We make metal model vehicles and sell them through specialist dealers. Our customers build and drive 1/16 Leopard 2A6 tanks. They want a complete radio-controlled metal lower hull, with running gear, drives, sound, smoke and tail lamps, that takes the upper hull they already own. They drive on floors, short carpet and dry ground with dust and grit, but not in water.

The upper hull is fixed. It rests 85 mm above the ground on guards 213 mm wide, and leaves room up to 112 mm over the tail. It hooks in at the nose, then snaps down on two hooks 45 mm either side of the centreline. Owners take it off to change the battery and also lift the whole model by it. The tank must creep, curve, turn on the spot, and stop when the radio signal is lost.

Assembly is by hand, without jigs for setting angles, and we will not pay for press tools for sheet metal.

| Need | Target or limit |
|---|---|
| Yearly volume | 3,000 |
| Payload (upper hull, turret, battery) | 4 kg |
| Mass of lower hull | at most 5 kg |
| Width over everything (carton) | at most 245 mm |
| Speed on the level, full weight | at least 0.3 m/s |
| Slope, full weight | 25° |
| Turn on the spot, full weight | on short carpet |
| Rise of any one road wheel, full weight | at least 8 mm |
| Ground clearance, standing, full weight | at least 20 mm |
| Supply | 7.2 V pack, 135 x 47 x 25 mm, plug rated 15 A |
| Upper hull latch | holds 50 N, opens by hand with at most 10 N |
| Works cost | at most 150 euros |

**Design reasoning**

**What 8 kg asks of two tracks**

I take 4 kg for the hull and 4 kg of payload, so 78.5 N on the ground.

- Slope: 78.5 x sin 25° = 33 N, plus about 7 N of rolling drag, is 40 N, or 20 N per track.
- Turning on carpet: with friction 0.9, 315 mm between the end wheels and 177 mm between the tracks, each track needs 0.9 x 78.5 x 315 / (4 x 177) = 31 N. This sets the working torque.
- Road wheels: 78.5 / 14 = 5.6 N each.
- Jammed track: the motors must be limited, or they overload the plug and the output bearings.

**Four choices that shape the hull**

| Question | Chosen | Alternative, and why it loses |
|---|---|---|
| Tub | One aluminium die-casting | Folded steel needs 14 pivot housings, 14 stops and 8 roller bosses welded on true, by hand. A zinc casting adds about 1.25 kg to an estimated 0.87 kg tub and passes 5 kg |
| Springs | Torsion bars across the full width | Half-length bars avoid staggered wheels, but at the same rate need 1.5 mm wire at 800 MPa instead of 476 MPa |
| Motors | One high, one low, overlapping | End to end, each side needs 51 mm for motor and terminals and 75.3 mm from gearbox to sprocket cap: 253 mm in all, over the 245 mm limit |
| Reduction | 91:1 | 60:1 is faster, but gives 21 N per track at working torque, short of the 31 N for carpet |

**Fourteen arms without a setting jig**

Each trailing arm is 28.5 mm long and swings 24°. Its bar is 1.8 mm spring wire with 89.4 mm in torsion. Its rate is 79,000 x 1.03 / 89.4 = 910 N mm per radian. At the stop it is twisted 34.3°, which gives 0.545 N m and 476 MPa before play is deducted.

The preload is bent into the bar. Its hook lies 21° below level, and 27° at the first station, where the arm hangs lower. Two flats on the pivot set the arm's angle, so the assembler only tightens a screw. Left and right bars lie side by side just above the floor, which puts the right wheels 12.5 mm ahead.

The pivots turn in oil-filled sintered bushes, which need no regular oiling.

**Driving each track**

A 7.2 V motor gives 10 mN m working. Four spur stages (12:56, 24:48, 16:48, 12:39) make 91:1. At 70% efficiency the sprocket gets 0.010 x 91 x 0.7 = 0.64 N m. On a pitch radius of 20.4 mm that is 31 N per track.

At standstill each motor would draw 20 A. The bridges therefore chop at 6 A, where the sprocket gives 1.4 N m and 70 N. Two motors at 6 A, smoke, turret and electronics come to 14.4 A, against the plug's 15 A.

At 1.4 N m the last gear's teeth carry 90 N. With 5 mm of width, module 0.8 and a form factor of 0.3, that is 75 MPa, low for C45.

The output shaft has two bearings, one in the inner gearbox plate and one in the tub wall. It passes the outer plate freely, because a third bearing would fight the other two. A jammed track loads the wall bearing with 70 x 53 / 28.4 = 131 N, plus 17 N from the gear. Its size carries about 270 N static. The shaft sees 34 MPa of bending stress at that bearing.

**Tracks, idlers and rollers**

Each track has 84 links of 11.5 mm pitch. A guide horn runs between twin wheel discs. In reverse, a jammed track pulls the idler with up to 140 N. That bends its M3 axle at the thread with 140 x 7.2 = 1,008 N mm, or 755 MPa if the clamped bearings gave no help. The axles are therefore hardened to class 10.9.

The idler sits on a crank with 36 face teeth, which lock it in 10° steps. Four return rollers per side support the inner and outer half of the track in turn.

**Holding the upper hull**

A steel brace joins the guards. A spring-loaded plate under it reaches 2.5 mm under each hook opening. A rod through the floor moves it 4 mm to free both hooks. The pull of the hooks goes from the plate straight into the brace, and from there into pads under the guards.

**Materials and processes at 3,000 a year**

| Pieces | Material | Process and what it asks |
|---|---|---|
| Tub, rear plate | Aluminium A380 | Die-cast; draft, seats machined after |
| Links, wheel and idler discs, arms, cranks, sprockets, rollers, caps, hatches, flaps | Zinc | Die-cast; thin even walls, few slides |
| Brace, latch plate, gearbox plates, lugs, brackets | Steel DC01 | Laser-cut, bent where needed; no press tool |
| Gears, output shafts; pinion shafts | C45; 16MnCr5 | Turned, teeth hobbed; pinions hardened |
| Pivots, track pins, axles | C10C; 304; 23MnB4 | Cold-headed |
| Pivot bushes | Sintered steel | Pressed, sized, oiled |
| Torsion bars | Spring steel | Bent |
| Roller posts, collars, latch rod | 11SMnPb30 | Turned; the rod is sawn from drawn bar and faced |
| Latch guides, gearbox spacers, motor pinions | Brass C360 | Turned; pinions hobbed |
| Tyres; flap skirts | Natural rubber | Moulded; die-cut |
| Tray, speaker box, controller case | ABS | Injection moulded |

Bought in: motors, ball bearings, speaker, fan, smoke unit, switch, volume control, fuse, plugs, magnets and screws.

**Wires above the bars**

The tray stands over the torsion bars and carries speaker, battery and controller. Leads from the tail run under the brace and along the left wall. Motor leads are 0.75 mm² and battery leads 1.5 mm². Plugs are keyed, and no two on the controller are alike. With like plugs the motors could be swapped: the tank would answer its controls wrongly, and 8 kg could drive at someone's feet. The right motor's plug is therefore three poles wide with the middle one left out. Its contacts lie 7.9 mm apart and the left motor's 4 mm, so a plug in the wrong socket reaches one pin at most, and its motor stands still. Two silicone hoses lead from the smoke unit to the exhausts.

**Assembly and service**

1. Bushes, bars, pivots and arms go into the tub.
2. The low-motor gearbox goes in first. The other swings in over it, about its output shaft.
3. The tray follows, then the brace, slid in through a window in the wall.
4. Cranks, rollers, wheels, sprockets and tracks go on.
5. The rear plate closes the tail.

To reach the bars, the tracks are slackened, the latch rod and the brace taken out, and the tray lifted after its five screws. The last bar on each side also needs the gearboxes out. The fuse pulls out from above.

**Check against the brief**

- Volume: met by the processes above.
- Payload 4 kg: met. A wheel at its stop carries about 18 N, 3.2 times its even share. The tail carries more than its share, so its stops are expected at about 2.7 g.
- Mass: not shown yet. 4.0 kg is specified, but a sum by groups gives about 4.6 kg, 8% under the 5 kg limit. The first hull must be weighed, and zinc taken out of links and wheels if it is over.
- Width: met, 221 mm over the sprocket caps.
- Upper hull seat: met, guards at 85 mm as built (about 1.5 mm lower at the loaded tail) and 213 mm wide; the gearbox reaches 106 mm and the rear plate 110 mm of the 112 mm.
- Speed: met, 0.42 m/s unloaded and 0.36 m/s at working torque.
- Slope: torque met, 62 N against 40 N. The pads need a friction of tan 25° = 0.47. The grip of painted zinc pads is to be tested, and rubber ones fitted if they slip.
- Turn on carpet: to be tested. With rolling drag it takes about 35 N per track, or 38 N with a 4.6 kg hull, over the 31 N at working torque. The current limit allows 70 N, but long turns will heat the motors.
- Wheel rise: met, 11.7 mm or more as built and about 10 mm left at the loaded tail.
- Clearance: expected, about 22 mm against 20 mm, under the rearmost pivot housings, which hang 3.5 mm below the floor. The latch rod stands 3 mm below it. A 4.6 kg hull sits about 0.4 mm lower, so this must be measured, and the bars' preload raised if it falls short.
- Supply: not settled. 14.4 A leaves 0.6 A at the plug, which is gone if both bridges chop 5% high. Their tolerance must be worked out, and the limit lowered to suit. The bay is 137.5 mm long. The strap's slots are 39 mm apart, under the 47 mm pack, and the turret lead crosses the bay and must be laid over the pack, so both are to be tested with it.
- Latch: the spring takes about 5 N of the 10 N allowed for opening. Friction and the 50 N hold are to be tested. Lifting by the upper hull hangs about 45 N and the battery on latch and nose strip, so the strip must be tested too.
- Creep and curve: to be tested. Each track has its own bridge, but the motors have no encoders, so the controller must be tuned at full weight.
- Stop on signal loss: to be tested, also on the 25° slope, for the motors have no brakes. If the tank rolls on, it needs one. The main switch also cuts every rail.
- Cost: not costed. Parts and assembly must be priced against the 150 euros before release. The single tub casting, laser-cut sheet, one link for both tracks and one outer plate for both gearboxes serve it.

Accepted weak spot: the suspension has no dampers.

One need is missed, and must be met before release: the gearboxes are open to grit, and the tank is meant for gritty ground. Each needs a cover round the gap between its plates, which the model doesn't have. Its room in the tub has to be worked out, for the output gear hangs 7.7 mm below the plates and the left gearbox swings in over the low motor. The cover also adds to the cost.



design.py (build123d, millimetres) builds the pieces and their assembly, and ends with product, the parts list, where each made piece names the folder of its shop programs. Its other words: bodies: what moves as one, the first standing still; joins: how the copies of a body hold; joints: a tree, each at 0 in the pose drawn; flexible: thin and springy; stops: copies that meet at the end of a range; loops: pins that close a linkage; couples: gears, screws, belts and cables; rolls: how it runs on the floor; springs: their two ends; cables: drawn only; order: each copy with the way it comes from, and how far; show: about six seconds of the product at work; along: threaded on before the wire is fixed; carries: the load of its use; yearly: how many are made in a year; spec: the ratings, loads, sizes and flows of such a product; drives: what moves each axis; tools: tool points with their payload. Part 1 of 3:

FILE: design.py
"""Metal lower hull of a 1/16 radio-controlled . The nose points to -x, the left track lies at -y."""

import functools
import math

from build123d import *


LEFT, RIGHT = -1, 1
SIDES = {"left": LEFT, "right": RIGHT}
UP = (Align.CENTER, Align.CENTER, Align.MIN)
DOWN = (Align.CENTER, Align.CENTER, Align.MAX)
LEAD_IN = 0.3  # the chamfer at the mouth of a seat

# Tub. Sizes along y are distances from the middle.
WALL, DRAFT = 2, 1.5
TUB_Y, FLOOR_Y, FLOOR_Z = 66, 47, 27
NOSE_X, NOSE_Z, RAMP_X, RAMP_RISE = -235, 63, -165, 9
NOSE_FOOT, NOSE_KINK, STEP_X = (-203, 31.5), (-210, 78.5), -194
TAIL_X, TAIL_Z, TAIL_FOOT = 229, 50, 207
GUARD_X, GUARD_Y, GUARD_Z, GUARD_T = (-189, 223), 106.5, 85, (2.1, 1.7)
LIP_X, LIP_Z = -160, 88.5
LEDGE_X, LEDGE_Y, LEDGE_Z = (-165, 90), 52, 40
POST_D, TAIL_BOSS = 6, (7.5, 7, 3.5)  # the boss's length and width, and its top over the screw
NOSE_PIN, WALL_HOLE, WALL_HOLES = (-231, 15.5, 3), 1.6, ((-160, 62), (-146.5, 64), (-113, 60), (-100, 64))
SIDE_RIB, SIDE_RIB_AT, SIDE_RIB_Y, RIBBED_WHEELS = (11, 3, -75), (1.5, 45.5), 67, (0, 1, 2, 5, 6)  # length, width and lean of the rib over a wheel

# Track
LINKS, PITCH, TRACK_W, TRACK_Y = 84, 11.5, 40, 88.5
KNUCKLE_R, PAD_H, PAD, LINK_GAP = 1.6, 2.6, (9, 12.8), 1.2
LUG_W, LUG_TAIL, MID_LUG_W, LINK_PLAY = 3.5, 7.4, 4, 0.2
PAD_Y = (TRACK_W / 2 - LUG_W + MID_LUG_W / 2) / 2
LINK_CORE_X, LINK_CORE = 1.7, ((0.9, 12.6), (-1.9, 11.6))  # the hollow under the running face: its end, and height and width of its roof and floor
HORN, PIN_D, PIN_HOLE, PIN_KNURL, PIN_HEAD = (4.6, 2.6, 4.5), 1.5, 1.6, (1.67, 2.5), (2.2, 0.5)
SLACK, SLACK_LINKS = 0.15, 6  # the spare length lies in one span of the upper run

# Wheels
WHEEL_X, STAGGER = (-157, -103, -53, -3, 50, 104, 158), 12.5  # the right side stands ahead by STAGGER
WHEEL_R, RIM_R, IDLER_R, RIM_Z = 22.5, 20, 18.5, (2.5, 15)
WHEEL_Z = PAD_H + KNUCKLE_R + WHEEL_R
FLANGE_R, FLANGE_Z, BOLTS, IDLER_BOLTS, BOLT_R, BLEND = 11.5, 6.6, 8, 12, 9.2, 0.5
HUB_Z, HUB_SEAT, CAP_SEAT, BEARING_PRESS, TYRE_GRIP = (-FLANGE_Z, 7.9), 10.5, 10.6, 0.01, 0.45  # the hub has end play between the bearings' flanges
HUB_KNURL, HUB_PILOT, HUB_SPACER = 10.58, (10.4, 2.6), (3.2, 6, 10)  # the spigot grips by its knurl, clear of the bearing in its end
ROLLER_R, ROLLER_W, ROLLER_Z, ROLLER_Y, ROLLER_POST = 7.5, 8, 64.2, 74, 20
POST_HEX, POST_NECK, POST_COLLAR, POST_JOURNAL = (5.5, 10), (3, 11.5, 17.5), 5.3, 3.97  # the guide horns pass 1.5 over the neck
POST_STUD, POST_RELIEF, POST_THREAD = 6.5, (2.3, 1.5), (2.5, 0.45, 5.8)
ROLLERS = ((-130, True), (-28, False), (77, True), (131, False))  # x, and whether it carries the outer half of the track
AXLE_THREAD, AXLE_SOCKET, AXLE_HEAD_H, KEY_HOLE = 3, (2.5, 1.4), 2.4, 3.2
AXLES = {"wheel": (3, 5, 6, 1.25), "roller": (4, 5.5, 5, 0)}  # journal, head, length screwed in, and start of the journal: a wheel's thread runs on under its bearing
SPROCKET, TEETH, SPROCKET_TIP, SPROCKET_ROOT = (198, 53), 11, 22.7, 17.7
PITCH_R = PITCH / 2 / math.sin(math.pi / TEETH)
RING_Z, SPROCKET_SPLIT, SPROCKET_WEB = (16.9, 19.6), -5, 14
CRANK, CRANK_L, CRANK_T, CRANK_STUB, CRANK_SEAT_Y = (-216, 61), 9.5, 3.5, (6.5, 4.3), 61.5
CRANK_TEETH, CRANK_TOOTH, CRANK_TEETH_R = 36, (0.6, 0.4), (4.2, 5.9)  # face teeth lock the crank in steps of 2.4 of track

# Suspension
ARM_L, ARM_R, ARM_T, ARM_HUB, ARM_LIFT = 28.5, (6, 4.5), 4.5, (10.5, 5.2), 24
PIVOT_Z = (37, 32, 32, 32, 32, 32, 32)
HOUSING_W, HOUSING_Y, RECESS_Y, RECESS_W, RECESS_DEEP = 17, 66.3, (48, 61), 12.4, 6
BUSH_D, BUSH_Y, BUSH_FLANGE, BUSH_SEAT = 10, 57, (12, 1), 9.97  # the flange is the arm's thrust face
BUSH_L = HOUSING_Y + BUSH_FLANGE[1] - BUSH_Y
ARM_Y = BUSH_Y + BUSH_L + 0.1
PIVOT_D, PIVOT_BORE, PIVOT_Y, SLIT = 6, 6.03, 50.4, (1.9, 5)
PIVOT_FLATS, ARM_SOCKET, PIVOT_THREAD = 4.5, 3.2, (3, 0.5, 7)  # two flats in line with the slit clock the arm
CLIP, CLIP_MOUTH, CLIP_GROOVE = (5, 11, 0.7), 4.1, 0.75  # DIN 6799 and its groove
CLIP_Y = BUSH_Y - 0.1 - CLIP[2]
PIVOT_L = ARM_Y + ARM_SOCKET - PIVOT_Y
BAR_D, HOOK_R, HOOK_L, EYE_R, EYE_ANGLE, ANCHOR_Y = 1.8, 2, 2.4, 2.6, 270, 37
HOOK_TURNS = {"front torsion bar": 27, "torsion bar": 21}  # how far a free hook lies under the level; the tank's weight winds it up
BAR_ROOM = 0.6  # round a bar where it leaves its pocket, at full lift too
RETAINER = (6.2, 10, 7)  # bore, outside and length of the ring that keeps a hook in its slit
STOP_AT, STOP_R, STOP_Y = 15, 2.5, 71

# Gearboxes: 12:56, 24:48, 16:48 and 12:39, together 91:1. Tooth counts
STAGES = ((0.6, 12, 56), (0.6, 24, 48), (0.6, 16, 48), (0.8, 12, 39))  # module, pinion, wheel
SHIFT, BACKLASH = 0.3, 0.06
STAGE_ANGLES = ({LEFT: 126, RIGHT: 260}, 144, 180, 153)  # where each pinion lies from its wheel
PLATE_T, PLATE_Y, SPACER, PLATE_BOTTOM = 1.5, 35, (5, 21), 44.5
OUTER_PLATE_Y = PLATE_Y + PLATE_T + SPACER[1]
SPACERS = ((171, 82), (123, 52), (119, 78))
FOOT_X, FOOT_Y, FOOT_Z, FOOT_HOLES, FOOT_STOCK = (158, 185), 18, 41, ((164, 25), (179, 25)), 0.3
GEAR_RIM, GEAR_WEB, GEAR_RECESSES = 2, 2, (8, 6, 6, 6)  # under the roots; behind the recess in one face; the recess's width
PINION_Y = ((38.3, 43.3), (42.8, 48.4), (48.4, 54.4), (37.8, 43.2))
GEAR_Y = ((38.8, 42.8), (43.9, 48.4), (49.4, 53.9), (38, 43))
JOURNAL_D, GEAR_BORE, OUTPUT_BORE, GEAR_PRESS, OUTPUT_PRESS, END_PLAY = 4, 5, 8.5, 0.03, 0.04, 0.1
OUTPUT_D, OUTPUT_L, OUTPUT_Y, OUTPUT_COLLAR, OUTPUT_SHOULDER, OUTPUT_FLAT = 8, 58, 33.8, 9.4, (11, 2), (70.5, 3)
WALL_SEAT_Y, SPROCKET_Y, COLLAR, COLLAR_NOSE = 63, 71.5, (8.1, 11.8), (9.8, 1)  # the sprocket is clamped through a collar against the bearing in the wall
BEARINGS = {"wheel": (3, 8, 3, 9.2, 0.6), "gear": (4, 8, 3, 9.2, 0.6), "output": (8, 12, 3.5, 13.6, 0.8)}  # MF83, MF84, MF128
MOTOR_D, MOTOR_L, MOTOR_CAP, MOTOR_SHAFT, MOTOR_PILOT, MOTOR_HOLES = 28, 47, 3.5, (2.3, 12), (10, 2), 17  # RS-390 face
MOTOR_KNURL = 2.35, 3  # its diameter, and where it begins
PINION_BORE = 2.25  # drilled; the motor's knurl cuts into it

# Rear plate and flaps
REAR_Y, REAR_T, REAR_TOP, LOUVRE_Z, LOUVRE_X, LOUVRE_T, LOUVRE_LEAN = 104, 2.2, 110, 84, 232, 5, 4
WING_Z, TAB_X, TAB_W, TAB_T, TAB_SCREW = 60, 211, 9.5, 2.2, (218, 73.5)
EXHAUST, TOW_EYE, LAMP, LAMP_LEAD_Y = (56, 73.5), (41, 57), (91, 77), 83
CONVOY_Z, CONVOY_H, DRUM_H = 71, 2.4, 1.2
LUG_AT, LUG_X, REAR_LUG, LUG_SLOT = (39, 98), 231.5, (12, 16.5, 10), (6.5, 2.4, 6.5)
FLAP_AT, FLAP_Y, FLAP, FLAP_KNUCKLE, FLAP_HANG, EAR_W = (234.5, 66), 86, (37, 14, 2), (2.4, 29.6), 8, 3
SKIRT, SKIRT_HOLES, FLAP_SWING, EAR_GAP, FLAP_PIN_SEAT = (37, 21, 1), (11.5, -7), 168, 0.6, 1.98
HATCH_AT, HATCH, HATCH_T, HATCH_WALL = (27, 70.5), (30, 34, 17), 4.8, 1.2
HATCH_WINDOW, MAGNET, MAGNET_AT = (17.4, 14), (4, 2), (12.6, 0)  # two pairs on the middle line hold with 8 N

# Sheet parts, tray and electrics
SHEET_T, BEND_R = 1.2, 1.2
BRACE_X, BRACE_W, BRACE_H, BRACE_Y, BRACE_SCREW_Y, BRACE_SLOT, LATCH_SCREW_Y = 98.5, 21, 5.6, 78, 73, (45, 10, 7), 29.5
BRACE_Z = GUARD_Z - 2.6
BRACE_WINDOW, BRACE_NOTCH, CLINCH = (26.4, 7.8), (-20.5, 17), (6.3, 1.5, 4.2, 0.9)  # clinch nuts: body and shank
LATCH_W, LATCH_T, LATCH_TAIL, LATCH_BITE, LATCH_TRAVEL, LATCH_RAMP = 15, 2, -53, 2.5, 4, (1.6, 4)  # the ramp: its depth and half its width
LATCH_EDGES = [side * BRACE_SLOT[0] - BRACE_SLOT[2] / 2 + LATCH_BITE for side in SIDES.values()]
GUIDE, GUIDE_HEAD, ROD_D, ROD_Z, ROD_THREAD = (4, 2.2), (7, 1.5), 5, 24, (3, 0.5, 7)  # the rod's end stands out under the floor
SPRING_X, SPRING, SPRING_FREE, SPRING_COILS, SPRING_EAR = 10.5, (0.5, 4, 22), 18, 22, (4.5, 2)  # wire, outside, fitted length: 2.7 N shut, 5.4 N open. The ear: width and hole
LATCH_Z = BRACE_Z - SHEET_T - (GUIDE[1] + LATCH_T) / 2
CATCH, CATCH_AT, CATCH_SCREW = (11, 64), (-224, 62), (-222.5, 25.5)
TRAY_X, TRAY_Y, TRAY_Z, TRAY_T = (-163, 95), 50, 45.5, 2
TRAY_TOP = TRAY_Z + TRAY_T
TRAY_SCREWS, BAY_SCREW = ((-153, -37), (-153, 37), (-8, -37), (91, -30)), (46, 30)  # the last is countersunk: the battery lies on it
TRAY_RESTS = ((-62, -30), (-62, 30), (43, -37), (91, 30))  # plain posts under the tray
TRAY_RIBS, RIB_Y, RIB_H = (-59, 80), (5, 46), 7  # the bay of a six-cell pack, 135 x 47 x 25
STRAP_X, STRAP_W, STRAP_Y, STRAP_TOP, STRAP_T = 10, 20, (7, 46), 77, 1.2
SPEAKER_X, BOX, BOX_R, BOX_WALL, BOX_BOSS, GRILLE_R = -136.5, (58, 28), 10, 1.6, 22, 23
CASE_AT, CASE, CASE_WALL, DECK_H, PLINTH_X = (51, -23.5), (72, 51, 18.5), 1.5, 11.5, (-16, 20)  # the sockets stand in the low decks at both ends
BOARD, BOARD_Z, BOARD_HOLE, BOARD_HOLES = (67, 46, 1.6), 3, 2.7, ((-21, -19), (-21, 19), (21.3, 0))
SERIES = {  # pitch, what the body is longer than its row of pins, thickness and height with the plug, the body's offset from the pins, and its turn on the board
    "VH": (3.96, 3.9, 10.5, 16.5, 0.4, -90), "XT30": (5, 5.2, 5.2, 16.5, 0, 0), "PH": (2, 3.9, 4.5, 8, -0.55, 90), "XH": (2.5, 4.9, 5.75, 9.8, -0.5, 90), "ZH": (1.5, 3, 3.5, 5.6, -0.45, 90),
}
MOTOR_ROW, FIRST_ROW, SECOND_ROW = 27, -29.5, -23.2
SOCKETS = {  # piece, series, poles and place on the board. No two are alike; the right motor's has no middle pole, so that swapped motor plugs stay dead
    "left motor": ("Power connector", "VH", 2, (MOTOR_ROW, -18.2)), "right motor": ("Power connector 3", "VH", 3, (MOTOR_ROW, 16.6)),
    "battery": ("Battery connector", "XT30", 2, (27.5, 7)),
    "speaker": ("Signal connector 2", "PH", 2, (FIRST_ROW, -18)), "volume": ("Signal connector 3", "PH", 3, (FIRST_ROW, -9.7)),
    "lamps": ("Signal connector 4", "PH", 4, (FIRST_ROW, 0.6)), "turret": ("Signal connector 6", "PH", 6, (FIRST_ROW, 13.9)),
    "switch": ("Switch connector", "XH", 3, (SECOND_ROW, -7.5)), "smoke": ("Smoke connector", "XH", 2, (SECOND_ROW, 2.7)), "fan": ("Fan connector", "ZH", 2, (SECOND_ROW, 10.3)),
}
FUSE_AT, FUSE_HOLDER, FUSE_PINS, FUSE, FUSE_BLADES = (28, -5), (6.8, 16, 7.4), (3.4, 9.92), (3.8, 10.9, 8.8), (0.8, 2.8, 7, 8.1)  # mini blade fuse, ISO 8820-3
BRIDGE_X, BRIDGE_Y, BRIDGE, SINK, SINK_FINS = 7, 14.8, (9.7, 4.4, 1.1), (9, 9, 5), 4  # each bridge loses up to 2.4 W at its limit
FAN_X, FAN, FAN_HOLES, FAN_BORE, VENT_X = 4.5, (30, 10), 24, 27.6, -12.3
SMOKE_AT, SMOKE, SMOKE_SCREWS = (182, 0, 41), (24, 24, 30), (-16, 16)
BRACKET_X, BRACKET, BRACKET_SCREW_Y, (CONTROL_Y, CONTROL_Z) = 218.5, (103, 18), 48, HATCH_AT
SWITCH_HOLES, SWITCH_BODY, SWITCH_LEVER, SWITCH_TRAVEL, SWITCH_TAGS = 28.6, (22, 13, 8), (6, 15), 5.5, 7
VOLUME_BODY, VOLUME_BUSH, VOLUME_SHAFT, VOLUME_FLAT, VOLUME_TAGS = (16.5, 8.5), (7, 7), (6, 15), 1.5, (5, 17.5)
KNOB = (10.5, 8.5, 7.5)  # across, long, and how far the shaft enters; it stands 3.3 out of the rear plate, inside the hatch


def polar(centre, radius, degrees):
    return centre[0] + radius * math.cos(math.radians(degrees)), centre[1] + radius * math.sin(math.radians(degrees))


def heading(a, b):
    return math.degrees(math.atan2(b[1] - a[1], b[0] - a[0]))


def ahead(side):
    return STAGGER if side == RIGHT else 0


def arm_angle(pivot_z):
    return -math.degrees(math.asin((pivot_z - WHEEL_Z) / ARM_L))


def stations(side):
    """Pivot, arm angle and wheel centre of each suspension station."""
    for x, z in zip(WHEEL_X, PIVOT_Z):
        angle, wheel = arm_angle(z), (x - ahead(side), WHEEL_Z)
        yield polar(wheel, -ARM_L, angle), angle, wheel


def bar_kind(pivot):
    return "front torsion bar" if pivot[0] < RAMP_X else "torsion bar"


def anchor(pivot, side):
    """Where a torsion bar's eye lies, near the far wall."""
    x, z = polar(pivot, -HOOK_R, -HOOK_TURNS[bar_kind(pivot)])
    return x + EYE_R, -side * ANCHOR_Y, z


def bump_stop(pivot, angle):
    slope = math.degrees(math.asin((ARM_R[0] - ARM_R[1]) / ARM_L))
    flank = angle + ARM_LIFT - slope
    return polar(polar(pivot, ARM_R[0] + STOP_R, flank + 90), STOP_AT, flank)


def gear_axes(side):
    """Motor, the three reduction shafts and the output."""
    axes = [SPROCKET]
    for (module, pinion, wheel), angle in zip(STAGES[::-1], STAGE_ANGLES[::-1]):
        axes.insert(0, polar(axes[0], module * (pinion + wheel) / 2, angle[side] if isinstance(angle, dict) else angle))
    return axes


def motor_screws(side):
    return [polar(gear_axes(side)[0], MOTOR_HOLES / 2, STAGE_ANGLES[0][side] + turn) for turn in (90, -90)]


def point(at, y, side):
    return at[0], side * y, at[1]


def across(at, y, side, turn=0, outward=True):
    """A plane on a cross axis: its z points out of the hull, its x is turned up from the hull's."""
    x, z = polar((0, 0), 1, turn)
    return Plane(point(at, y, side), (x, 0, z), (0, side if outward else -side, 0))


def outline(points, plane=Plane.XY):
    """A closed sketch through points; a third number rounds that corner."""
    with BuildSketch(plane) as sketch:
        with BuildLine():
            Polyline(*[corner[:2] for corner in points], close=True)
        make_face()
        for x, y, radius in (corner for corner in points if len(corner) == 3):
            fillet(sketch.vertices().sort_by_distance((x, y, 0))[0], radius)
    return sketch.sketch


def turned(points):
    """A solid of revolution about z through (radius, z) points."""
    with BuildPart() as part:
        revolve(outline(points, Plane.XZ), Axis.Z)
    return part.part


def stepped(steps):
    """(radius, z) points of a shaft from (diameter, from, to) steps, with a lead-in on each outer corner."""
    points = [(0, steps[0][1])]
    for k, (d, a, b) in enumerate(steps):
        before, after = steps[k - 1][0] if k else 0, steps[k + 1][0] if k + 1 < len(steps) else 0
        for other, z, way in ((before, a, 1), (after, b, -1)):
            if d - other >= 0.3:
                lead = min(0.3, (d - other) / 4)
                points += [(d / 2 - lead, z), (d / 2, z + way * lead)][::way]
            else:  # a low step is all lead-in
                points.append((d / 2, z + way * 0.3 * (d > other)))
    return points + [(0, steps[-1][2])]


def boss(d, height, draft=2):
    """A round boss along z that is d across at its top, on z = 0, and widens downward."""
    return Cone(d / 2 + height * math.tan(math.radians(draft)), d / 2, height, align=DOWN)


def hole(d, depth):
    return Cylinder(d / 2, depth, align=DOWN, mode=Mode.SUBTRACT)


def lead_in(d, size=LEAD_IN):
    """The chamfer of a hole that goes down from z = 0."""
    return Cone(d / 2, d / 2 + size, size, align=DOWN, mode=Mode.SUBTRACT)


def pilot(depth):
    """A moulded hole for a 2.2 tapping screw."""
    return Cone(0.8, 0.9, depth, align=DOWN, mode=Mode.SUBTRACT)


def tapped(d, pitch, depth):
    """A blind thread from z = 0 down, with the drilled hole and its point below it."""
    core, bottom = (d - pitch) / 2, -depth - 1.6 * pitch
    add(turned([(0, 0.5), (d / 2, 0.5), (d / 2, -depth), (core, -depth), (core, bottom), (0, bottom - 0.6 * core)]), mode=Mode.SUBTRACT)


# ---------------------------------------------------------------- hull


def tub_body(inset, lean=0):
    """The tub's shape within a skin of that thickness; an inner one is open at the top and the rear."""
    top = LIP_Z + (30 if inset else 0)

    def section(x, rise):
        floor, spread = FLOOR_Z + inset + rise, FLOOR_Y - 0.41 * inset - 0.8 * rise
        foot = TUB_Y - inset - 0.45 * lean
        knee = floor + foot - spread
        half = [(spread, floor), (foot, knee), (foot + (top - knee) * math.tan(math.radians(lean)), top)]
        shift = (knee - FLOOR_Z - TUB_Y + FLOOR_Y) * math.tan(math.radians(lean))
        half[1:] = [(y + shift, z + shift * (z < top)) for y, z in half[1:]]
        return outline(half + [(-y, z) for y, z in half[::-1]], Plane.YZ.offset(x))

    lift, out = 1.35 * inset, 10 * bool(inset)
    nose, foot, tail = (NOSE_X, NOSE_Z - 3 + lift), (NOSE_FOOT[0], NOSE_FOOT[1] + lift), (TAIL_X, TAIL_Z - 3 + lift)
    side = [nose, polar(foot, 12, heading(nose, foot)), polar(tail, 45, heading(tail, (TAIL_FOOT, FLOOR_Z + lift))), tail]
    if inset:
        side += [(TAIL_X + out, tail[1] + out), (TAIL_X + out, top), (NOSE_X, top)]
    else:
        side += [(TAIL_X, LIP_Z), (LIP_X, LIP_Z), (GUARD_X[0], GUARD_Z), (GUARD_X[0] - 0.2, GUARD_Z - 3), (STEP_X, GUARD_Z - 3), (STEP_X - 0.2, NOSE_KINK[1]), NOSE_KINK, (NOSE_X, NOSE_Z)]
    with BuildPart() as body:
        loft([section(NOSE_X, RAMP_RISE), section(RAMP_X, 0), section(TAIL_X + 10, 0)], ruled=True)
        extrude(outline(side, Plane.XZ), GUARD_Y, both=True, mode=Mode.INTERSECT)
    return body.part


def recess(pivot, side, grow=0):
    """The pocket in the chamfer that takes a pivot's bush, clip and retainer. A groove leads the bar out of it, whose shank sinks as the arm lifts."""
    lowest = polar(pivot, -HOOK_R, arm_angle(pivot[1]) + ARM_LIFT)[1] - BAR_D / 2
    with BuildPart() as pocket:
        with BuildSketch(Plane.XY.offset(pivot[1] - RECESS_DEEP - grow)):
            with Locations((pivot[0], side * sum(RECESS_Y) / 2)):
                RectangleRounded(RECESS_W + 2 * grow, RECESS_Y[1] - RECESS_Y[0] + 2 * grow, 0.8)
        extrude(amount=32, taper=-2)
        with BuildSketch(Plane.XY.offset(lowest - BAR_ROOM - grow)):
            with Locations((pivot[0] - HOOK_R, side * RECESS_Y[0])):
                RectangleRounded(BAR_D + 2 * (BAR_ROOM + grow), 8 + 2 * grow, 0.8)
        extrude(amount=10, taper=-2)
    return pocket.part


def housing_outline(pivot, side, grow=0):
    with BuildSketch(across(pivot, RECESS_Y[0] - WALL, side)) as sketch:
        with Locations((0, -side * 4)):
            RectangleRounded(HOUSING_W + 1 + 2 * grow, 25 + 2 * grow, 3)
    return sketch.sketch


def brace_window(side):
    """The brace slides in through it, lowered so far that its screw heads pass under the guard."""
    with BuildPart() as window:
        with BuildSketch(across((BRACE_X, BRACE_Z + 0.05 - BRACE_WINDOW[1] / 2), TUB_Y - 3.5, side)):
            Rectangle(*BRACE_WINDOW)
        extrude(amount=3.6, taper=-2)
    return window.part


def face_teeth(grow=0):
    """The idler crank's teeth, under z = 0; grown at both ends, their grooves in the tub."""
    (wide, high), (inner, outer) = CRANK_TOOTH, CRANK_TEETH_R
    with BuildPart() as teeth:
        with BuildSketch(Plane.YZ.offset(inner - grow)):
            Polygon((-wide / 2, 0), (0, -high), (wide / 2, 0), align=None)
        tooth = extrude(amount=outer - inner + 2 * grow, mode=Mode.PRIVATE)
        with PolarLocations(0, CRANK_TEETH):
            add(tooth)
    return teeth.part


def tub_posts(cast=False):
    """Tapped posts on the floor: x, y, top, thread, pitch, depth. Those of the gearboxes are milled to height."""
    stock = FOOT_STOCK * cast
    posts = [(x, y, TRAY_Z, 3, 0.5, 7) for x, y in (*TRAY_SCREWS, BAY_SCREW)]
    posts += [(x, side * y, FOOT_Z + stock, 3, 0.5, 6 + stock) for x, y in FOOT_HOLES for side in SIDES.values()]
    posts += [(SMOKE_AT[0] + x, 0, SMOKE_AT[2], 3, 0.5, 6) for x in SMOKE_SCREWS]
    return posts + [(CATCH_SCREW[0], side * CATCH_SCREW[1], CATCH_AT[1], 2.5, 0.45, 5) for side in SIDES.values()]


@functools.cache
def make_tub(cast=False):
    inside = tub_body(WALL / 2)
    with BuildPart() as fittings:  # what stands on the floor
        for x, y, top, *_ in tub_posts(cast) + [(x, y, TRAY_Z) for x, y in TRAY_RESTS]:
            with Locations((x, y, top)):
                boss(POST_D, top - FLOOR_Z)
        for side in SIDES.values():
            with Locations((NOSE_PIN[0], side * NOSE_PIN[1], CATCH_AT[1] + SHEET_T)):
                boss(NOSE_PIN[2] - 0.3, 8)
            for pivot, _, _ in stations(side):
                with Locations(Pos(anchor(pivot, side)) * Pos(Z=-BAR_D / 2)):
                    boss(7, 7, 5)
            ledge = [(side * LEDGE_Y, LEDGE_Z), (side * (LEDGE_Y + 8), LEDGE_Z), (side * (LEDGE_Y - 0.5), LEDGE_Z - 8.5)]
            extrude(outline(ledge, Plane.YZ.offset(LEDGE_X[0])), LEDGE_X[1] - LEDGE_X[0], dir=(1, 0, 0))
            for centre, r, y in ((CRANK, 6.5, CRANK_SEAT_Y), (SPROCKET, 8.5, WALL_SEAT_Y)):  # flat seats for the crank's washer and the bearing's flange
                with BuildSketch(Plane.XZ.offset(-side * y)):
                    with Locations(centre):
                        Circle(r)
                        Polygon(polar((0, 0), r, 170), (-r - 1.5, -12), (r + 1.5, -12), polar((0, 0), r, 10), align=None)
                extrude(amount=TUB_Y - y, dir=(0, side, 0))
            with BuildSketch(Plane.XY.offset(TOW_EYE[1] + TAIL_BOSS[2])):  # takes the rear plate's screw
                with Locations((TAIL_X - 0.1 - TAIL_BOSS[0] / 2, side * TOW_EYE[0])):
                    RectangleRounded(*TAIL_BOSS[:2], 1)
            extrude(amount=-22, taper=-0.55)
        add(inside, mode=Mode.INTERSECT)
    with BuildPart() as tub:
        add(tub_body(0))
        for side in SIDES.values():
            guard = [(side * y, z) for y, z in ((TUB_Y - 1, GUARD_Z), (GUARD_Y, GUARD_Z), (GUARD_Y, GUARD_Z - GUARD_T[1]), (TUB_Y - 1, GUARD_Z - GUARD_T[0]))]
            extrude(outline(guard, Plane.YZ.offset(GUARD_X[0])), GUARD_X[1] - GUARD_X[0], dir=(1, 0, 0))
            for x, under, wide in ((BRACE_X, BRACE_Z, BRACE_W), (TAB_SCREW[0], GUARD_Z - 4.5, 8)):  # pads under the guard
                with BuildSketch(across((x, (under + GUARD_Z - 1) / 2), TUB_Y - 1, side)):
                    Rectangle(wide, GUARD_Z - 1 - under)
                extrude(amount=BRACE_Y - TUB_Y + 1, taper=0.6)
            for pivot, angle, _ in stations(side):
                extrude(housing_outline(pivot, side), HOUSING_Y - RECESS_Y[0] + WALL, taper=1.5)
                with Locations(across(bump_stop(pivot, angle), STOP_Y, side)):
                    boss(2 * STOP_R - 0.16, 13, 1.5)
            for k in RIBBED_WHEELS:
                with BuildSketch(across((WHEEL_X[k] - ahead(side) + SIDE_RIB_AT[0], SIDE_RIB_AT[1]), SIDE_RIB_Y, side, SIDE_RIB[2])):
                    SlotOverall(*SIDE_RIB[:2])
                extrude(amount=-10, taper=-1.5)
            for x, _ in ROLLERS:
                with Locations(across((x - ahead(side), ROLLER_Z), ROLLER_Y, side)):
                    boss(6.5, ROLLER_Y - TUB_Y + 1, 4)
            for centre, d in ((CRANK, 13), (SPROCKET, 18)):
                with Locations(across(centre, HOUSING_Y, side)):
                    boss(d, 6, 3)
        add(tub_body(WALL, DRAFT), mode=Mode.SUBTRACT)
        add(fittings.part)
        with BuildSketch(Plane.XY.offset(FLOOR_Z)):  # for the latch rod
            with Locations((BRACE_X, -LATCH_TRAVEL / 2)):
                SlotCenterToCenter(LATCH_TRAVEL, ROD_D + 1.2, rotation=90)
        extrude(amount=WALL, mode=Mode.SUBTRACT)
        for side in SIDES.values():
            add(brace_window(side), mode=Mode.SUBTRACT)
            with Locations(across(CRANK, HOUSING_Y, side, crank_setting(side))):
                add(face_teeth(0.2), mode=Mode.SUBTRACT)
            for pivot, _, _ in stations(side):
                add(recess(pivot, side), mode=Mode.SUBTRACT)
        if not cast:
            for x, y, top, *thread in tub_posts():
                with Locations((x, y, top)):
                    tapped(*thread)
            for side in SIDES.values():
                for pivot, _, _ in stations(side):
                    with Locations(across(pivot, HOUSING_Y, side)):
                        hole(BUSH_SEAT, 7)
                        lead_in(BUSH_SEAT)
                    with Locations(anchor(pivot, side)):
                        hole(3, 12)
                for plane, d in ((across(CRANK, HOUSING_Y, side), CRANK_STUB[0] + 0.2), (across(SPROCKET, WALL_SEAT_Y, side, outward=False), bearing_seat("output"))):
                    with Locations(plane):
                        hole(d, 6)
                        lead_in(d)
                with Locations(*[across((x - ahead(side), ROLLER_Z), ROLLER_Y, side) for x, _ in ROLLERS]):
                    hole(AXLE_THREAD, 12)
                with Locations(*[across((x - ahead(side), z), TUB_Y, side) for x, z in WALL_HOLES]):
                    hole(WALL_HOLE, 4)
                for x, y, d in ((BRACE_X, BRACE_SCREW_Y, 2.9), (*TAB_SCREW, 3)):
                    with Locations((x, side * y, GUARD_Z)):
                        hole(d, 6)
                with Locations(Plane((TAIL_X, side * TOW_EYE[0], TOW_EYE[1]), z_dir=(1, 0, 0))):
                    tapped(2.5, 0.45, 4.8)
    return tub.part


def rear_face(x=TAIL_X + REAR_T, way=1):
    """A plane across the rear plate, with y and z as its axes."""
    return Plane((x, 0, 0), (0, way, 0), (way, 0, 0))


def louvre_plane(depth):
    return Plane((LOUVRE_X, 0, LOUVRE_Z), (0, 1, 0), (math.cos(math.radians(LOUVRE_LEAN)), 0, -math.sin(math.radians(LOUVRE_LEAN)))).offset(depth)


def both(y, z):
    return (-y, z), (y, z)


def flap_ear():
    with BuildPart() as ear:
        with BuildSketch(Plane.XZ):
            Circle(2.5)
            Polygon((0.2, 2.49), (-4, 2.8), (-4, -2.8), (0.2, -2.49), align=None)
        extrude(amount=EAR_W, both=True)
        with BuildSketch(Plane.YZ.offset(-4)):
            Rectangle(EAR_W, 8)
        extrude(amount=7, taper=0.8, mode=Mode.INTERSECT)
    return ear.part


def make_rear_plate(cast=False):
    high, rise = REAR_TOP - LOUVRE_Z, math.tan(math.radians(LOUVRE_LEAN))
    half = [(TUB_Y, TAIL_Z), (TUB_Y, WING_Z), (REAR_Y, WING_Z), (REAR_Y, GUARD_Z)]
    with BuildPart() as plate:
        extrude(outline(half + [(-y, z) for y, z in half[::-1]], rear_face(TAIL_X)), REAR_T, dir=(1, 0, 0))
        box = [(TAIL_X + 1, GUARD_Z), (LOUVRE_X + 0.1, GUARD_Z + 0.1), (LOUVRE_X + high * rise, REAR_TOP), (LOUVRE_X + high * rise + LOUVRE_T, REAR_TOP - 0.3), (LOUVRE_X + LOUVRE_T, LOUVRE_Z - 0.6), (TAIL_X + 1, LOUVRE_Z - 1.2)]
        extrude(outline(box, Plane.XZ), REAR_Y, both=True)
        with BuildSketch(louvre_plane(-0.5)):
            with Locations((0, high / 2 + 0.7)):
                RectangleRounded(2 * REAR_Y - 4, high - 4.4, 2)
        extrude(amount=2.9, taper=12, mode=Mode.SUBTRACT)
        with BuildSketch(louvre_plane(0.5)):  # a cheek at each end
            with Locations(*both(REAR_Y - 1, high / 2 - 0.4)):
                Rectangle(1.9, high)
        extrude(amount=-3.2, taper=6)
        with BuildSketch(louvre_plane(LOUVRE_T + 0.1)):  # five panels of louvres
            for y, wide in ((0, 42.5), (-44, 42.5), (44, 42.5), (-84.2, 35), (84.2, 35)):
                with Locations((y, high / 2)):
                    with GridLocations(0, 2.5, 1, 9):
                        Rectangle(wide, 1.7)
        extrude(amount=-1, taper=15, mode=Mode.SUBTRACT)
        for side in SIDES.values():
            with BuildSketch(rear_face(TAIL_X, -1)):  # shelf behind the guard
                with Locations((side * (REAR_Y + TUB_Y + 1) / 2, GUARD_Z - 1.15)):
                    Rectangle(REAR_Y - TUB_Y - 1, 2.3)
                with Locations((side * LAMP_LEAD_Y, GUARD_Z)):
                    Rectangle(4.5, 6, mode=Mode.SUBTRACT)
            extrude(amount=TAIL_X - GUARD_X[1] - 0.4, taper=1.5)
            for start, wide, under, top in ((TAB_X, TAB_W, 0.12, TAB_T - 0.1), (GUARD_X[1] + 0.2, TAB_W - 0.4, -1, 1)):  # tab on the guard, and its root
                with BuildSketch(rear_face(start)):
                    with Locations((side * TAB_SCREW[1], GUARD_Z + (under + top) / 2)):
                        Rectangle(wide, top - under)
                extrude(amount=LOUVRE_X + 3 - start, taper=-0.6)
            with Locations(*[point(FLAP_AT, FLAP_Y + end * (FLAP_KNUCKLE[1] / 2 + EAR_GAP + EAR_W / 2), side) for end in (-1, 1)]):
                add(flap_ear())
        with BuildSketch(rear_face()):  # a window behind each hatch
            with Locations(*both(*HATCH_AT)):
                RectangleRounded(*HATCH_WINDOW, 2)
        extrude(amount=-REAR_T, mode=Mode.SUBTRACT)
        with Locations(rear_face(TAIL_X - 1.6, -1)):
            with Locations(*both(*HATCH_AT)):
                with Locations(*both(*MAGNET_AT)):
                    boss(MAGNET[0] + 2.8, 1.7, 10)
        with Locations(rear_face()):
            with Locations(*both(*HATCH_AT)):
                with Locations(*both(*MAGNET_AT)):
                    hole(MAGNET[0] + 0.2, MAGNET[1])
        for centres, d, proud in (([(0, CONVOY_Z)], 14.6, CONVOY_H), (both(*EXHAUST), 17.6, DRUM_H)):  # drums of the convoy light and the exhausts
            with Locations(rear_face(TAIL_X + REAR_T + proud)):
                with Locations(*centres):
                    boss(d, proud, 4)
        with BuildSketch(rear_face(TAIL_X + REAR_T + CONVOY_H)):
            with Locations((0, CONVOY_Z)):
                Rectangle(10, 1.6)
                Rectangle(1.6, 10)
        extrude(amount=0.8)
        for centre, base, rings in ((EXHAUST, DRUM_H, ((8.7, 7.3), (5.9, 4.8), (3.4, 2.3))), (TOW_EYE, 0, ((4.5, 2.8),)), (LAMP, 0, ((4.3, 3),))):
            with BuildSketch(rear_face(TAIL_X + REAR_T + base)):  # exhaust grilles, towing eyes and lamp bezels
                with Locations(*both(*centre)):
                    for outer, inner in rings:
                        Circle(outer)
                        Circle(inner, mode=Mode.SUBTRACT)
            extrude(amount=0.9 if base else 1.6)
        with BuildSketch(rear_face()):  # towing hitch
            with Locations((0, 56.5)):
                RectangleRounded(13, 10, 2)
        extrude(amount=1.2)
        with Locations(rear_face(TAIL_X + 5.5) * Pos(0, 56.5)):
            boss(7.5, 2.2, 8)
            with Locations(Pos(Z=-1.4)):
                with GridLocations(10, 7, 2, 2):
                    boss(1.4, 0.8, 5)
        with BuildSketch(rear_face(TAIL_X + REAR_T + 1.2)):
            with Locations((0, 56.5)):
                SlotOverall(9.6, 4.6, rotation=90)
        extrude(amount=7.1, taper=4)
        for x, centre, d, long in ((LUG_X, LUG_AT, 6, 4.5), (BRACKET_X + SHEET_T, (BRACKET_SCREW_Y, CONTROL_Z), 5.5, TAIL_X - BRACKET_X), (TAIL_X - 5, EXHAUST, 4, 5.5)):
            with Locations(rear_face(x, -1)):
                with Locations(*both(*centre)):
                    boss(d, long)
        if not cast:
            for x, centre, thread in ((LUG_X, LUG_AT, (2, 0.4, 3.6)), (BRACKET_X + SHEET_T, (BRACKET_SCREW_Y, CONTROL_Z), (2.5, 0.45, 6))):
                with Locations(rear_face(x, -1)):
                    with Locations(*both(*centre)):
                        tapped(*thread)
            with Locations(rear_face(TAIL_X + 5)):
                for centre, d in ((EXHAUST, 2), (LAMP, 3.1), (TOW_EYE, 2.9)):
                    with Locations(*both(*centre)):
                        hole(d, 11)
            for side in SIDES.values():
                with Locations((TAB_SCREW[0], side * TAB_SCREW[1], GUARD_Z + 3)):
                    hole(3.4, 4)
                with Locations(across(FLAP_AT, REAR_Y + 1, side)):
                    hole(2.1, 40)
    return plate.part


def hatch_hollow(grow=0):
    """Room for the volume knob or the switch's lever."""
    with BuildPart() as hollow:
        with BuildSketch(Plane.XY.offset(HATCH_T - HATCH_WALL + grow)):
            RectangleRounded(HATCH_WINDOW[0] - 2.8 + 2 * grow, HATCH_WINDOW[1] - 2.8 + 2 * grow, 0.8)
        extrude(amount=-HATCH_T - 1, taper=-2)
    return hollow.part


def make_hatch():
    """It lies on the rear plate with z = 0, and its rim stands in the window."""
    bottom, top, high = HATCH
    with BuildPart() as hatch:
        extrude(outline([(-bottom / 2, -high / 2, 0.8), (bottom / 2, -high / 2, 0.8), (top / 2, high / 2, 0.8), (-top / 2, high / 2, 0.8)]), HATCH_T, dir=(0, 0, 1), taper=2)
        with BuildSketch():
            RectangleRounded(HATCH_WINDOW[0] - 0.4, HATCH_WINDOW[1] - 0.4, 1.8)
        extrude(amount=-1.5, taper=3)
        add(hatch_hollow(), mode=Mode.SUBTRACT)
        with BuildSketch(Plane.XY.offset(HATCH_T)):  # handles
            with Locations(*both(8, -2.5)):
                SlotOverall(6, 1.6, rotation=90)
        extrude(amount=1.5, taper=3)
        with BuildSketch(Plane.XY.offset(HATCH_T)):  # bolt heads
            with Locations(*both(top / 2 - 3, high / 2 - 2.5)):
                RegularPolygon(0.95, 6)
        extrude(amount=0.6)
        with Locations(*both(*MAGNET_AT)):
            Cylinder(MAGNET[0] / 2 + 0.1, MAGNET[1], align=UP, mode=Mode.SUBTRACT)
    return hatch.part


def make_mud_flap(cast=False):
    wide, long, thick = FLAP
    hang = math.radians(FLAP_HANG)
    heel = (FLAP_AT[0] - TAIL_X - REAR_T - 0.9 + 4.8 * math.sin(hang)) / math.cos(hang)  # it leans on the rear plate
    with BuildPart() as flap:
        Cylinder(FLAP_KNUCKLE[0], FLAP_KNUCKLE[1], rotation=(90, 0, 0))
        Box(thick, FLAP_KNUCKLE[1], 4, align=DOWN)
        with Locations((0, 0, -3.2)):
            Box(thick, wide, long - 3.2, align=DOWN)
        with BuildSketch(Plane.XZ):
            with Locations((-heel / 2, -4.8)):
                SlotCenterToCenter(heel, 1.8)
        extrude(amount=5, both=True)
        with BuildSketch(Plane.YZ.offset(thick / 2)):
            with Locations(*both(11, -8.5)):
                SlotOverall(5, 1.5, rotation=90)
        extrude(amount=0.6)
        if not cast:
            for side in SIDES.values():
                with Locations(across((0, 0), FLAP_KNUCKLE[1] / 2, side)):
                    add(turned([(0, 0), (FLAP_PIN_SEAT / 2, 0), (FLAP_PIN_SEAT / 2, -6.5), (0, -7.1)]), mode=Mode.SUBTRACT)
    return flap.part


def make_flap_skirt():
    with BuildPart() as skirt:
        with BuildSketch():
            RectangleRounded(*SKIRT[:2], 1)
            with Locations(*both(*SKIRT_HOLES)):
                Circle(1, mode=Mode.SUBTRACT)
        extrude(amount=SKIRT[2])
    return skirt.part


def quarter_bend(corner, ways, thick, radius):
    """A quarter ring in the current sketch, inside the outer corner of a sheet; ways: which way the legs run."""
    outer = radius + thick
    with BuildSketch() as ring:
        with Locations((corner[0] + ways[0] * outer, corner[1] + ways[1] * outer)):
            Circle(outer)
            Circle(radius, mode=Mode.SUBTRACT)
        with Locations((corner[0] + ways[0] * outer / 2, corner[1] + ways[1] * outer / 2)):
            Rectangle(outer, outer, mode=Mode.INTERSECT)
    return ring.sketch


def make_rear_lug():
    wide, high, reach = REAR_LUG
    knee, top = SHEET_T + BEND_R, high - 5
    with BuildPart() as lug:  # origin: the screw hole, on the face that bears
        with BuildSketch(Plane.XZ):
            add(quarter_bend((0, top), (-1, -1), SHEET_T, BEND_R))
            with Locations((0, top - knee)):
                Rectangle(SHEET_T, high - knee, align=Align.MAX)
            with Locations((-knee, top)):
                Rectangle(reach - knee, SHEET_T, align=Align.MAX)
        extrude(amount=wide / 2, both=True)
        with Locations(Plane.YZ):
            hole(2.4, SHEET_T)
        with Locations((-LUG_SLOT[0], 0, top)):
            Box(*LUG_SLOT[1:], SHEET_T, align=DOWN, mode=Mode.SUBTRACT)
    return lug.part


def spring_ear(end):
    """The ear that takes one hook of the latch spring: the brace's at +y, the latch plate's at -y."""
    wide, eye = SPRING_EAR
    with BuildSketch() as ear:
        with Locations((SPRING_X, end * (SPRING[2] + wide) / 2)):
            Rectangle(wide, wide)
            Rectangle(wide, wide, align=(Align.MAX, Align.CENTER))
            Circle(eye / 2, mode=Mode.SUBTRACT)
    return ear.sketch


def brace_web():
    """The brace's top, without the holes of its clinch nuts."""
    with BuildSketch() as web:
        Rectangle(BRACE_W - 2 * (SHEET_T + BEND_R), 2 * BRACE_Y)
        add(spring_ear(1))
        with Locations((0, -LATCH_SCREW_Y), (0, LATCH_SCREW_Y)):
            Circle(1.2, mode=Mode.SUBTRACT)
        with Locations((0, -BRACE_SLOT[0]), (0, BRACE_SLOT[0])):
            Rectangle(*BRACE_SLOT[1:], mode=Mode.SUBTRACT)
        with Locations((0, -LATCH_TRAVEL / 2)):  # the head of the rod's screw slides in it
            SlotCenterToCenter(LATCH_TRAVEL, 6.4, rotation=90, mode=Mode.SUBTRACT)
    return web.sketch


BRACE_FLANGES = ((-1, -TUB_Y, TUB_Y), (1, -TUB_Y, BRACE_NOTCH[0]), (1, BRACE_NOTCH[1], TUB_Y))  # the rear one is notched for the spring


def make_cross_brace():
    knee = SHEET_T + BEND_R
    with BuildPart() as brace:  # origin: the middle of its top
        extrude(brace_web(), SHEET_T, dir=(0, 0, -1))
        for way, start, end in BRACE_FLANGES:
            with BuildSketch(Plane.XZ.offset(-end)):
                add(quarter_bend((way * BRACE_W / 2, 0), (-way, -1), SHEET_T, BEND_R))
                with Locations((way * (BRACE_W - SHEET_T) / 2, -(BRACE_H + knee) / 2)):
                    Rectangle(SHEET_T, BRACE_H - knee)
            extrude(amount=end - start)
        with Locations((0, -BRACE_SCREW_Y), (0, BRACE_SCREW_Y)):
            hole(CLINCH[2], SHEET_T)
    return brace.part


def latch_outline():
    with BuildSketch() as latch:
        with Locations((0, LATCH_TAIL)):
            RectangleRounded(LATCH_W, LATCH_EDGES[1] - LATCH_TAIL, 1.5, align=(Align.CENTER, Align.MIN))
        add(spring_ear(-1))
        with Locations((0, LATCH_EDGES[0])):
            Rectangle(BRACE_SLOT[1] + 0.6, BRACE_SLOT[2] - LATCH_BITE + LATCH_TRAVEL + 0.2, align=(Align.CENTER, Align.MIN), mode=Mode.SUBTRACT)
        with Locations(*[(0, side * LATCH_SCREW_Y + LATCH_TRAVEL / 2) for side in SIDES.values()]):
            SlotOverall(GUIDE[0] + LATCH_TRAVEL, GUIDE[0] + 0.2, rotation=90, mode=Mode.SUBTRACT)
        Circle(1.7, mode=Mode.SUBTRACT)
    return latch.sketch


RAMP_R, RAMP_PASSES = LATCH_RAMP[0] + 0.3, tuple(zip(LATCH_EDGES, (LATCH_RAMP[1], LATCH_W / 2 + 3)))


def make_latch_plate():
    """Both its edges reach under the brace's slots from the left. The upper hull's hooks push it aside by the ramps and catch under it."""
    with BuildPart() as latch:
        extrude(latch_outline(), LATCH_T, dir=(0, 0, 1))
        for edge, reach in RAMP_PASSES:
            with BuildSketch(Plane.XY.offset(LATCH_T)):
                with Locations((0, edge + RAMP_R - LATCH_RAMP[0])):
                    SlotCenterToCenter(2 * reach, 2 * RAMP_R)
            extrude(amount=0.1 - RAMP_R, taper=45, mode=Mode.SUBTRACT)
    return latch.part


GUIDE_STEPS = [(GUIDE_HEAD[0], 0, GUIDE_HEAD[1]), (GUIDE[0], GUIDE_HEAD[1], GUIDE_HEAD[1] + GUIDE[1])]
ROD_STEPS = [(ROD_D, 0, LATCH_Z - ROD_Z)]


def make_latch_guide():
    """A shouldered nut: its screw draws it against the brace, and the latch plate slides on its head."""
    with BuildPart() as guide:
        add(turned(stepped(GUIDE_STEPS)))
        Cylinder(1, GUIDE_STEPS[-1][2], align=UP, mode=Mode.SUBTRACT)
    return guide.part


def make_latch_rod():
    with BuildPart() as rod:
        add(turned(stepped(ROD_STEPS)))
        with Locations((0, 0, ROD_STEPS[0][2])):
            tapped(*ROD_THREAD)
    return rod.part


def make_latch_spring():
    wire, outside, long = SPRING
    return make_ring(outside - 2 * wire, outside, long)


def make_catch_strip():
    with BuildPart() as strip:
        with BuildSketch():
            RectangleRounded(*CATCH, 2)
            with Locations(*[(CATCH_SCREW[0] - CATCH_AT[0], side * CATCH_SCREW[1]) for side in SIDES.values()]):
                Circle(1.45, mode=Mode.SUBTRACT)
        extrude(amount=SHEET_T)
    return strip.part


# ---------------------------------------------------------------- suspension and wheels

AXLE_SEAT_Y = TRACK_Y + HUB_Z[0] - BEARINGS["wheel"][4]
WHEEL_AXLE_L = HUB_SPACER[2] + 2 * BEARINGS["wheel"][2]  # it clamps both inner rings and the spacer against the arm
ROLLER_AXLE_L = ROLLER_W + 0.3

def lever(length, radii, thick, reach, cast):
    """A lever along x with an axle boss at its end; its inner face lies on z = 0."""
    slope = math.degrees(math.asin((radii[0] - radii[1]) / length))
    with BuildPart() as part:
        with BuildSketch():
            with BuildLine():
                near = ThreePointArc(polar((0, 0), radii[0], 90 - slope), (-radii[0], 0), polar((0, 0), radii[0], slope - 90))
                far = ThreePointArc(polar((length, 0), radii[1], slope - 90), (length + radii[1], 0), polar((length, 0), radii[1], 90 - slope))
                Line(near @ 1, far @ 0)
                Line(far @ 1, near @ 0)
            make_face()
        extrude(amount=thick, taper=1.5)
        with Locations((length, 0, reach)):
            boss(5.2, 0.7, 10)
            with Locations((0, 0, -0.6)):
                boss(6.2, reach - thick, 3)
            if not cast:
                hole(AXLE_THREAD, 8)
        with Locations((length, 0, 0)):
            Cone(2.1, 1.8, reach - 7, align=UP, mode=Mode.SUBTRACT)
    return part.part


def two_flats(d, across_flats, z):
    with BuildSketch(Plane.XY.offset(z)) as section:
        Circle(d / 2)
        Rectangle(d + 1, across_flats, mode=Mode.INTERSECT)
    return section.sketch


def make_swing_arm(cast=False):
    with BuildPart() as arm:
        add(lever(ARM_L, ARM_R, ARM_T, AXLE_SEAT_Y - ARM_Y, cast))
        with Locations((0, 0, ARM_HUB[1])):
            boss(ARM_HUB[0], ARM_HUB[1] - ARM_T + 0.1, 20)
            hole(3.4, ARM_HUB[1])
            lead_in(3.4, 1.66)  # countersink for ISO 10642 M3
        for z, draft in ((ARM_SOCKET, 0.6), (LEAD_IN, 45)):
            extrude(two_flats(PIVOT_D + 0.05, PIVOT_FLATS + 0.05, z), -z, taper=-draft, mode=Mode.SUBTRACT)
    return arm.part


def make_idler_crank(cast=False):
    with BuildPart() as crank:
        add(lever(CRANK_L, ARM_R, CRANK_T, AXLE_SEAT_Y - HOUSING_Y, cast))
        Cone(CRANK_STUB[0] / 2 - 0.1, CRANK_STUB[0] / 2, CRANK_STUB[1], align=DOWN)
        add(face_teeth())
        if not cast:
            Cylinder(2, 10, mode=Mode.SUBTRACT)
    return crank.part


GROOVE_Z = (CLIP_Y + CLIP[2] - CLIP_GROOVE - PIVOT_Y, CLIP_Y + CLIP[2] - PIVOT_Y)
FLATS_Z = PIVOT_L - ARM_SOCKET - 0.1


def make_pivot_shaft():
    with BuildPart() as shaft:  # slit for the bar at z = 0; the screw draws the arm against the other end
        add(turned(stepped([(PIVOT_D, 0, PIVOT_L)])))
        Box(PIVOT_D + 1, *SLIT, align=UP, mode=Mode.SUBTRACT)
        with Locations((0, 0, GROOVE_Z[0])):
            add(make_ring(CLIP[0], PIVOT_D + 1, CLIP_GROOVE), mode=Mode.SUBTRACT)
        with Locations(*[(0, way * (PIVOT_FLATS + 2) / 2, FLATS_Z) for way in (-1, 1)]):
            Box(PIVOT_D, 2, PIVOT_L, align=UP, mode=Mode.SUBTRACT)
        with Locations((0, 0, PIVOT_L)):
            tapped(*PIVOT_THREAD)
    return shaft.part


def bush_profile(stock=0):
    """stock: what is left on the bore and the outside, on the diameter, for sizing."""
    r, bore, lead, neck = (BUSH_D + stock) / 2, PIVOT_BORE - stock, LEAD_IN + stock / 2, BUSH_L - BUSH_FLANGE[1]
    outside = [(r - lead, 0), (r, lead), (r, neck), (BUSH_FLANGE[0] / 2, neck), (BUSH_FLANGE[0] / 2, BUSH_L)]
    return outside + [(bore / 2 + lead, BUSH_L), (bore / 2, BUSH_L - lead), (bore / 2, 0)]


def make_pivot_bush():
    """Porous and soaked in oil. It is pressed in from outside, and its inner end stands in the tub's pocket."""
    return turned(bush_profile())


BAR_L = PIVOT_Y + SLIT[1] - 0.1 - BAR_D / 2 - HOOK_R + ANCHOR_Y


def hook_way(kind):
    """From a bar's shank across its hook."""
    x, z = polar((0, 0), 1, -HOOK_TURNS[kind])
    return Vector(x, 0, z)


def torsion_bar(kind, side):
    """Origin: the middle of the eye. It is drawn free, so that its hook presses into the walls of the slit."""
    shank, out, way = Vector(-EYE_R, side * BAR_L), Vector(0, side), hook_way(kind)
    heel = shank + way * 2 * HOOK_R
    with BuildPart() as bar:
        with BuildLine() as path:
            Line(heel - out * HOOK_L, heel)
            ThreePointArc(heel, shank + (way + out) * HOOK_R, shank)
            Line(shank, (-EYE_R, 0))
            CenterArc((0, 0), EYE_R, 180, side * EYE_ANGLE)
        with BuildSketch(Plane(heel - out * HOOK_L, z_dir=out)):
            Circle(BAR_D / 2)
        sweep(path=path.wire())
    return bar.part


def make_left_torsion_bar():
    return torsion_bar("torsion bar", LEFT)


def make_right_torsion_bar():
    return torsion_bar("torsion bar", RIGHT)


def make_left_front_torsion_bar():
    return torsion_bar("front torsion bar", LEFT)


def make_right_front_torsion_bar():
    return torsion_bar("front torsion bar", RIGHT)


def bearing_seat(kind):
    return BEARINGS[kind][1] - BEARING_PRESS


def dish(r, hub_r, lip):
    """Rim and web of a wheel disc, from the hub's foot behind the web round to the flange."""
    z0, z1 = RIM_Z
    rim = [(r, z1 - 0.7), (r + 0.5, z1 - 0.7), (r + 0.5, z1)] if lip else [(r, z1)]
    return [(hub_r, 5.5, BLEND), (FLANGE_R - 1.4, 5.5, BLEND), (FLANGE_R - 0.6, 4), (r - 1.3, 4.5, BLEND), (r - 1.15, z0), (r - 0.2, z0), *rim, (r - 0.8, z1), (r - 1.2, 5.5, 2 * BLEND), (FLANGE_R + 0.4, 5, BLEND), (FLANGE_R, FLANGE_Z)]


def mouth(r, z, way, stock=0):
    """A cast lead-in to a bore of that radius, which goes from z in the direction way; it runs on through the reamer's stock."""
    return [(r + LEAD_IN, z), (r - stock, z + way * (LEAD_IN + stock))]


def outer_disc(r, lip, bolts, cast):
    bore, seat = bearing_seat("wheel") / 2, HUB_KNURL / 2
    nose, neck = HUB_PILOT[0] / 2, HUB_Z[0] + HUB_PILOT[1]
    if cast:
        hub = [*mouth(bore, HUB_Z[1], -1, 0.2), (bore - 0.45, 1), *mouth(bore, HUB_Z[0], 1, 0.2)[::-1], (seat + 0.25, HUB_Z[0]), (seat + 0.45, 0)]
    else:
        hub = [*mouth(bore, HUB_Z[1], -1), *mouth(bore, HUB_Z[0], 1)[::-1], (nose - 0.3, HUB_Z[0]), (nose, HUB_Z[0] + 0.3), (nose, neck), (seat, neck + 0.3), (seat, 0)]
    with BuildPart() as disc:
        add(turned(dish(r, 6.1, lip) + [(CAP_SEAT / 2, FLANGE_Z), (CAP_SEAT / 2, HUB_Z[1]), *hub, (5.95, 0)]))
        with BuildSketch(Plane.XY.offset(FLANGE_Z)):
            with PolarLocations(BOLT_R, bolts):
                RegularPolygon(0.95, 6)
        extrude(amount=0.8)
    return disc.part


def inner_disc(r, lip, cast):
    bore = [(HUB_SEAT / 2 - 0.15 * cast, -HUB_Z[0]), *mouth(HUB_SEAT / 2, 0, 1, 0.4 * cast)[::-1]]
    with BuildPart() as disc:
        add(turned(dish(r, 6.5, lip) + [*bore, (6.35, 0)]))
    return disc.part


def make_outer_wheel_disc(cast=False):
    return outer_disc(RIM_R, True, BOLTS, cast)


def make_inner_wheel_disc(cast=False):
    return inner_disc(RIM_R, True, cast)


def make_outer_idler_disc(cast=False):
    return outer_disc(IDLER_R, False, IDLER_BOLTS, cast)


def make_inner_idler_disc(cast=False):
    return inner_disc(IDLER_R, False, cast)


def make_tyre():
    z0, z1 = RIM_Z[0], RIM_Z[1] - 0.7
    with BuildPart() as tyre:  # a little smaller than its rim: it is stretched on
        add(turned([(RIM_R - 0.2 - TYRE_GRIP, z0), (WHEEL_R, z0), (WHEEL_R, z1), (RIM_R - TYRE_GRIP, z1)]))
        fillet([e for e in tyre.edges().filter_by(GeomType.CIRCLE) if e.radius > WHEEL_R - 0.1], 0.9)
    return tyre.part


def make_hub_cap():
    with BuildPart() as cap:
        seat, key = CAP_SEAT / 2 + 0.1, KEY_HOLE / 2  # the key reaches the axle through its middle
        add(turned([(seat, 0), (6.3, 0), (6.1, 3.8), (3.9, 4), (3.7, 6.9), (2.7, 7), (2.5, 7.8), (key, 7.8), (key, 6.1), (2.8, 6, BLEND), (2.95, 2.9), (seat, 2.8)]))
        with BuildSketch(Plane.XY.offset(3.8)):
            RegularPolygon(3.95, 6, major_radius=False)
            Circle(3.4, mode=Mode.SUBTRACT)
        extrude(amount=3)
        with PolarLocations(5.2, 6, start_angle=30):
            with Locations((0, 0, 4.8)):
                boss(1.3, 1.2, 5)
    return cap.part


def make_sprocket_cap():
    seat, key = CAP_SEAT / 2 + 0.1, KEY_HOLE / 2
    with BuildPart() as cap:
        add(turned([(seat, 0), (6.3, 0), (6.1, 3.4), (2.7, 5.2), (2.5, 7.8), (key, 7.8), (key, 4.4), (seat, 2.4)]))
        rib = extrude(outline([(2.2, 4.8), (5.9, 3), (5.9, 5), (2.2, 7)], Plane.XZ), 0.55, both=True, mode=Mode.PRIVATE)
        with PolarLocations(0, 6):
            add(rib)
    return cap.part


def axle_sizes(kind):
    (journal, head, long, start), length = AXLES[kind], WHEEL_AXLE_L if kind == "wheel" else ROLLER_AXLE_L
    return [(AXLE_THREAD, -long, start), (journal - 0.01, start, length), (head, length, length + AXLE_HEAD_H)]


def axle(kind):
    with BuildPart() as part:
        add(turned(stepped(axle_sizes(kind))))
        with BuildSketch(part.faces().sort_by(Axis.Z)[-1]):
            RegularPolygon(AXLE_SOCKET[0] / 2, 6, major_radius=False)
        extrude(amount=-AXLE_SOCKET[1], mode=Mode.SUBTRACT)
    return part.part


def make_wheel_axle():
    return axle("wheel")


def make_roller_axle():
    return axle("roller")


def post_profile():
    """The roller post from its outer end to its hexagon: journal, collar and neck."""
    journal, collar, (neck, start, end), top = POST_JOURNAL / 2, POST_COLLAR / 2, POST_NECK, ROLLER_POST + ROLLER_AXLE_L
    return [(journal - LEAD_IN, top), (journal, top - LEAD_IN), (journal, ROLLER_POST), (collar, ROLLER_POST), (collar, end + 1.5), (neck / 2, end), (neck / 2, start), (collar, POST_HEX[1])]


def make_roller_post():
    """It stands on z = 0, with its stud below."""
    stud, (relief, wide) = AXLE_THREAD / 2, POST_RELIEF
    foot = [(POST_COLLAR / 2, 0), (relief / 2, 0), (relief / 2, -wide), (stud, -wide), (stud, LEAD_IN - POST_STUD), (stud - LEAD_IN, -POST_STUD), (0, -POST_STUD)]
    with BuildPart() as post:
        add(turned([(0, ROLLER_POST + ROLLER_AXLE_L), *post_profile(), *foot]))
        with BuildSketch():
            RegularPolygon(POST_HEX[0] / 2, 6, major_radius=False)
        extrude(amount=POST_HEX[1])
        with Locations((0, 0, ROLLER_POST + ROLLER_AXLE_L)):
            tapped(*POST_THREAD)
    return post.part


def make_return_roller(cast=False):
    r, w, bore = ROLLER_R, ROLLER_W, 0 if cast else AXLES["roller"][0] / 2 + 0.015
    with BuildPart() as roller:
        add(turned([(bore, 0), (3.1, 0), (3.3, 4.4, BLEND), (r - 1.3, 4.4, BLEND), (r - 1.1, 0), (r - 0.15, 0), (r, w), (r - 1, w), (r - 1.2, 5.8, BLEND), (3.2, 5.8, BLEND), (3.1, w), (bore, w)]))
        with PolarLocations(4.7, 6):
            with Locations((0, 0, 6.6)):
                boss(1.2, 1, 5)
    return roller.part


def tooth_ring():
    """Eleven teeth for the track's end connectors, the first on x."""
    flank = [(SPROCKET_ROOT - 0.6, 2.3), (SPROCKET_ROOT + 0.3, 1.9), (19.6, 1.7), (21.3, 1.35), (SPROCKET_TIP, 0.7)]
    with BuildSketch(Plane.XY.offset(RING_Z[0])) as ring:
        Circle(SPROCKET_ROOT)
        with PolarLocations(0, TEETH):
            Polygon(*[(x, -y) for x, y in flank], *flank[::-1], align=None)
        Circle(14, mode=Mode.SUBTRACT)
    return ring.sketch
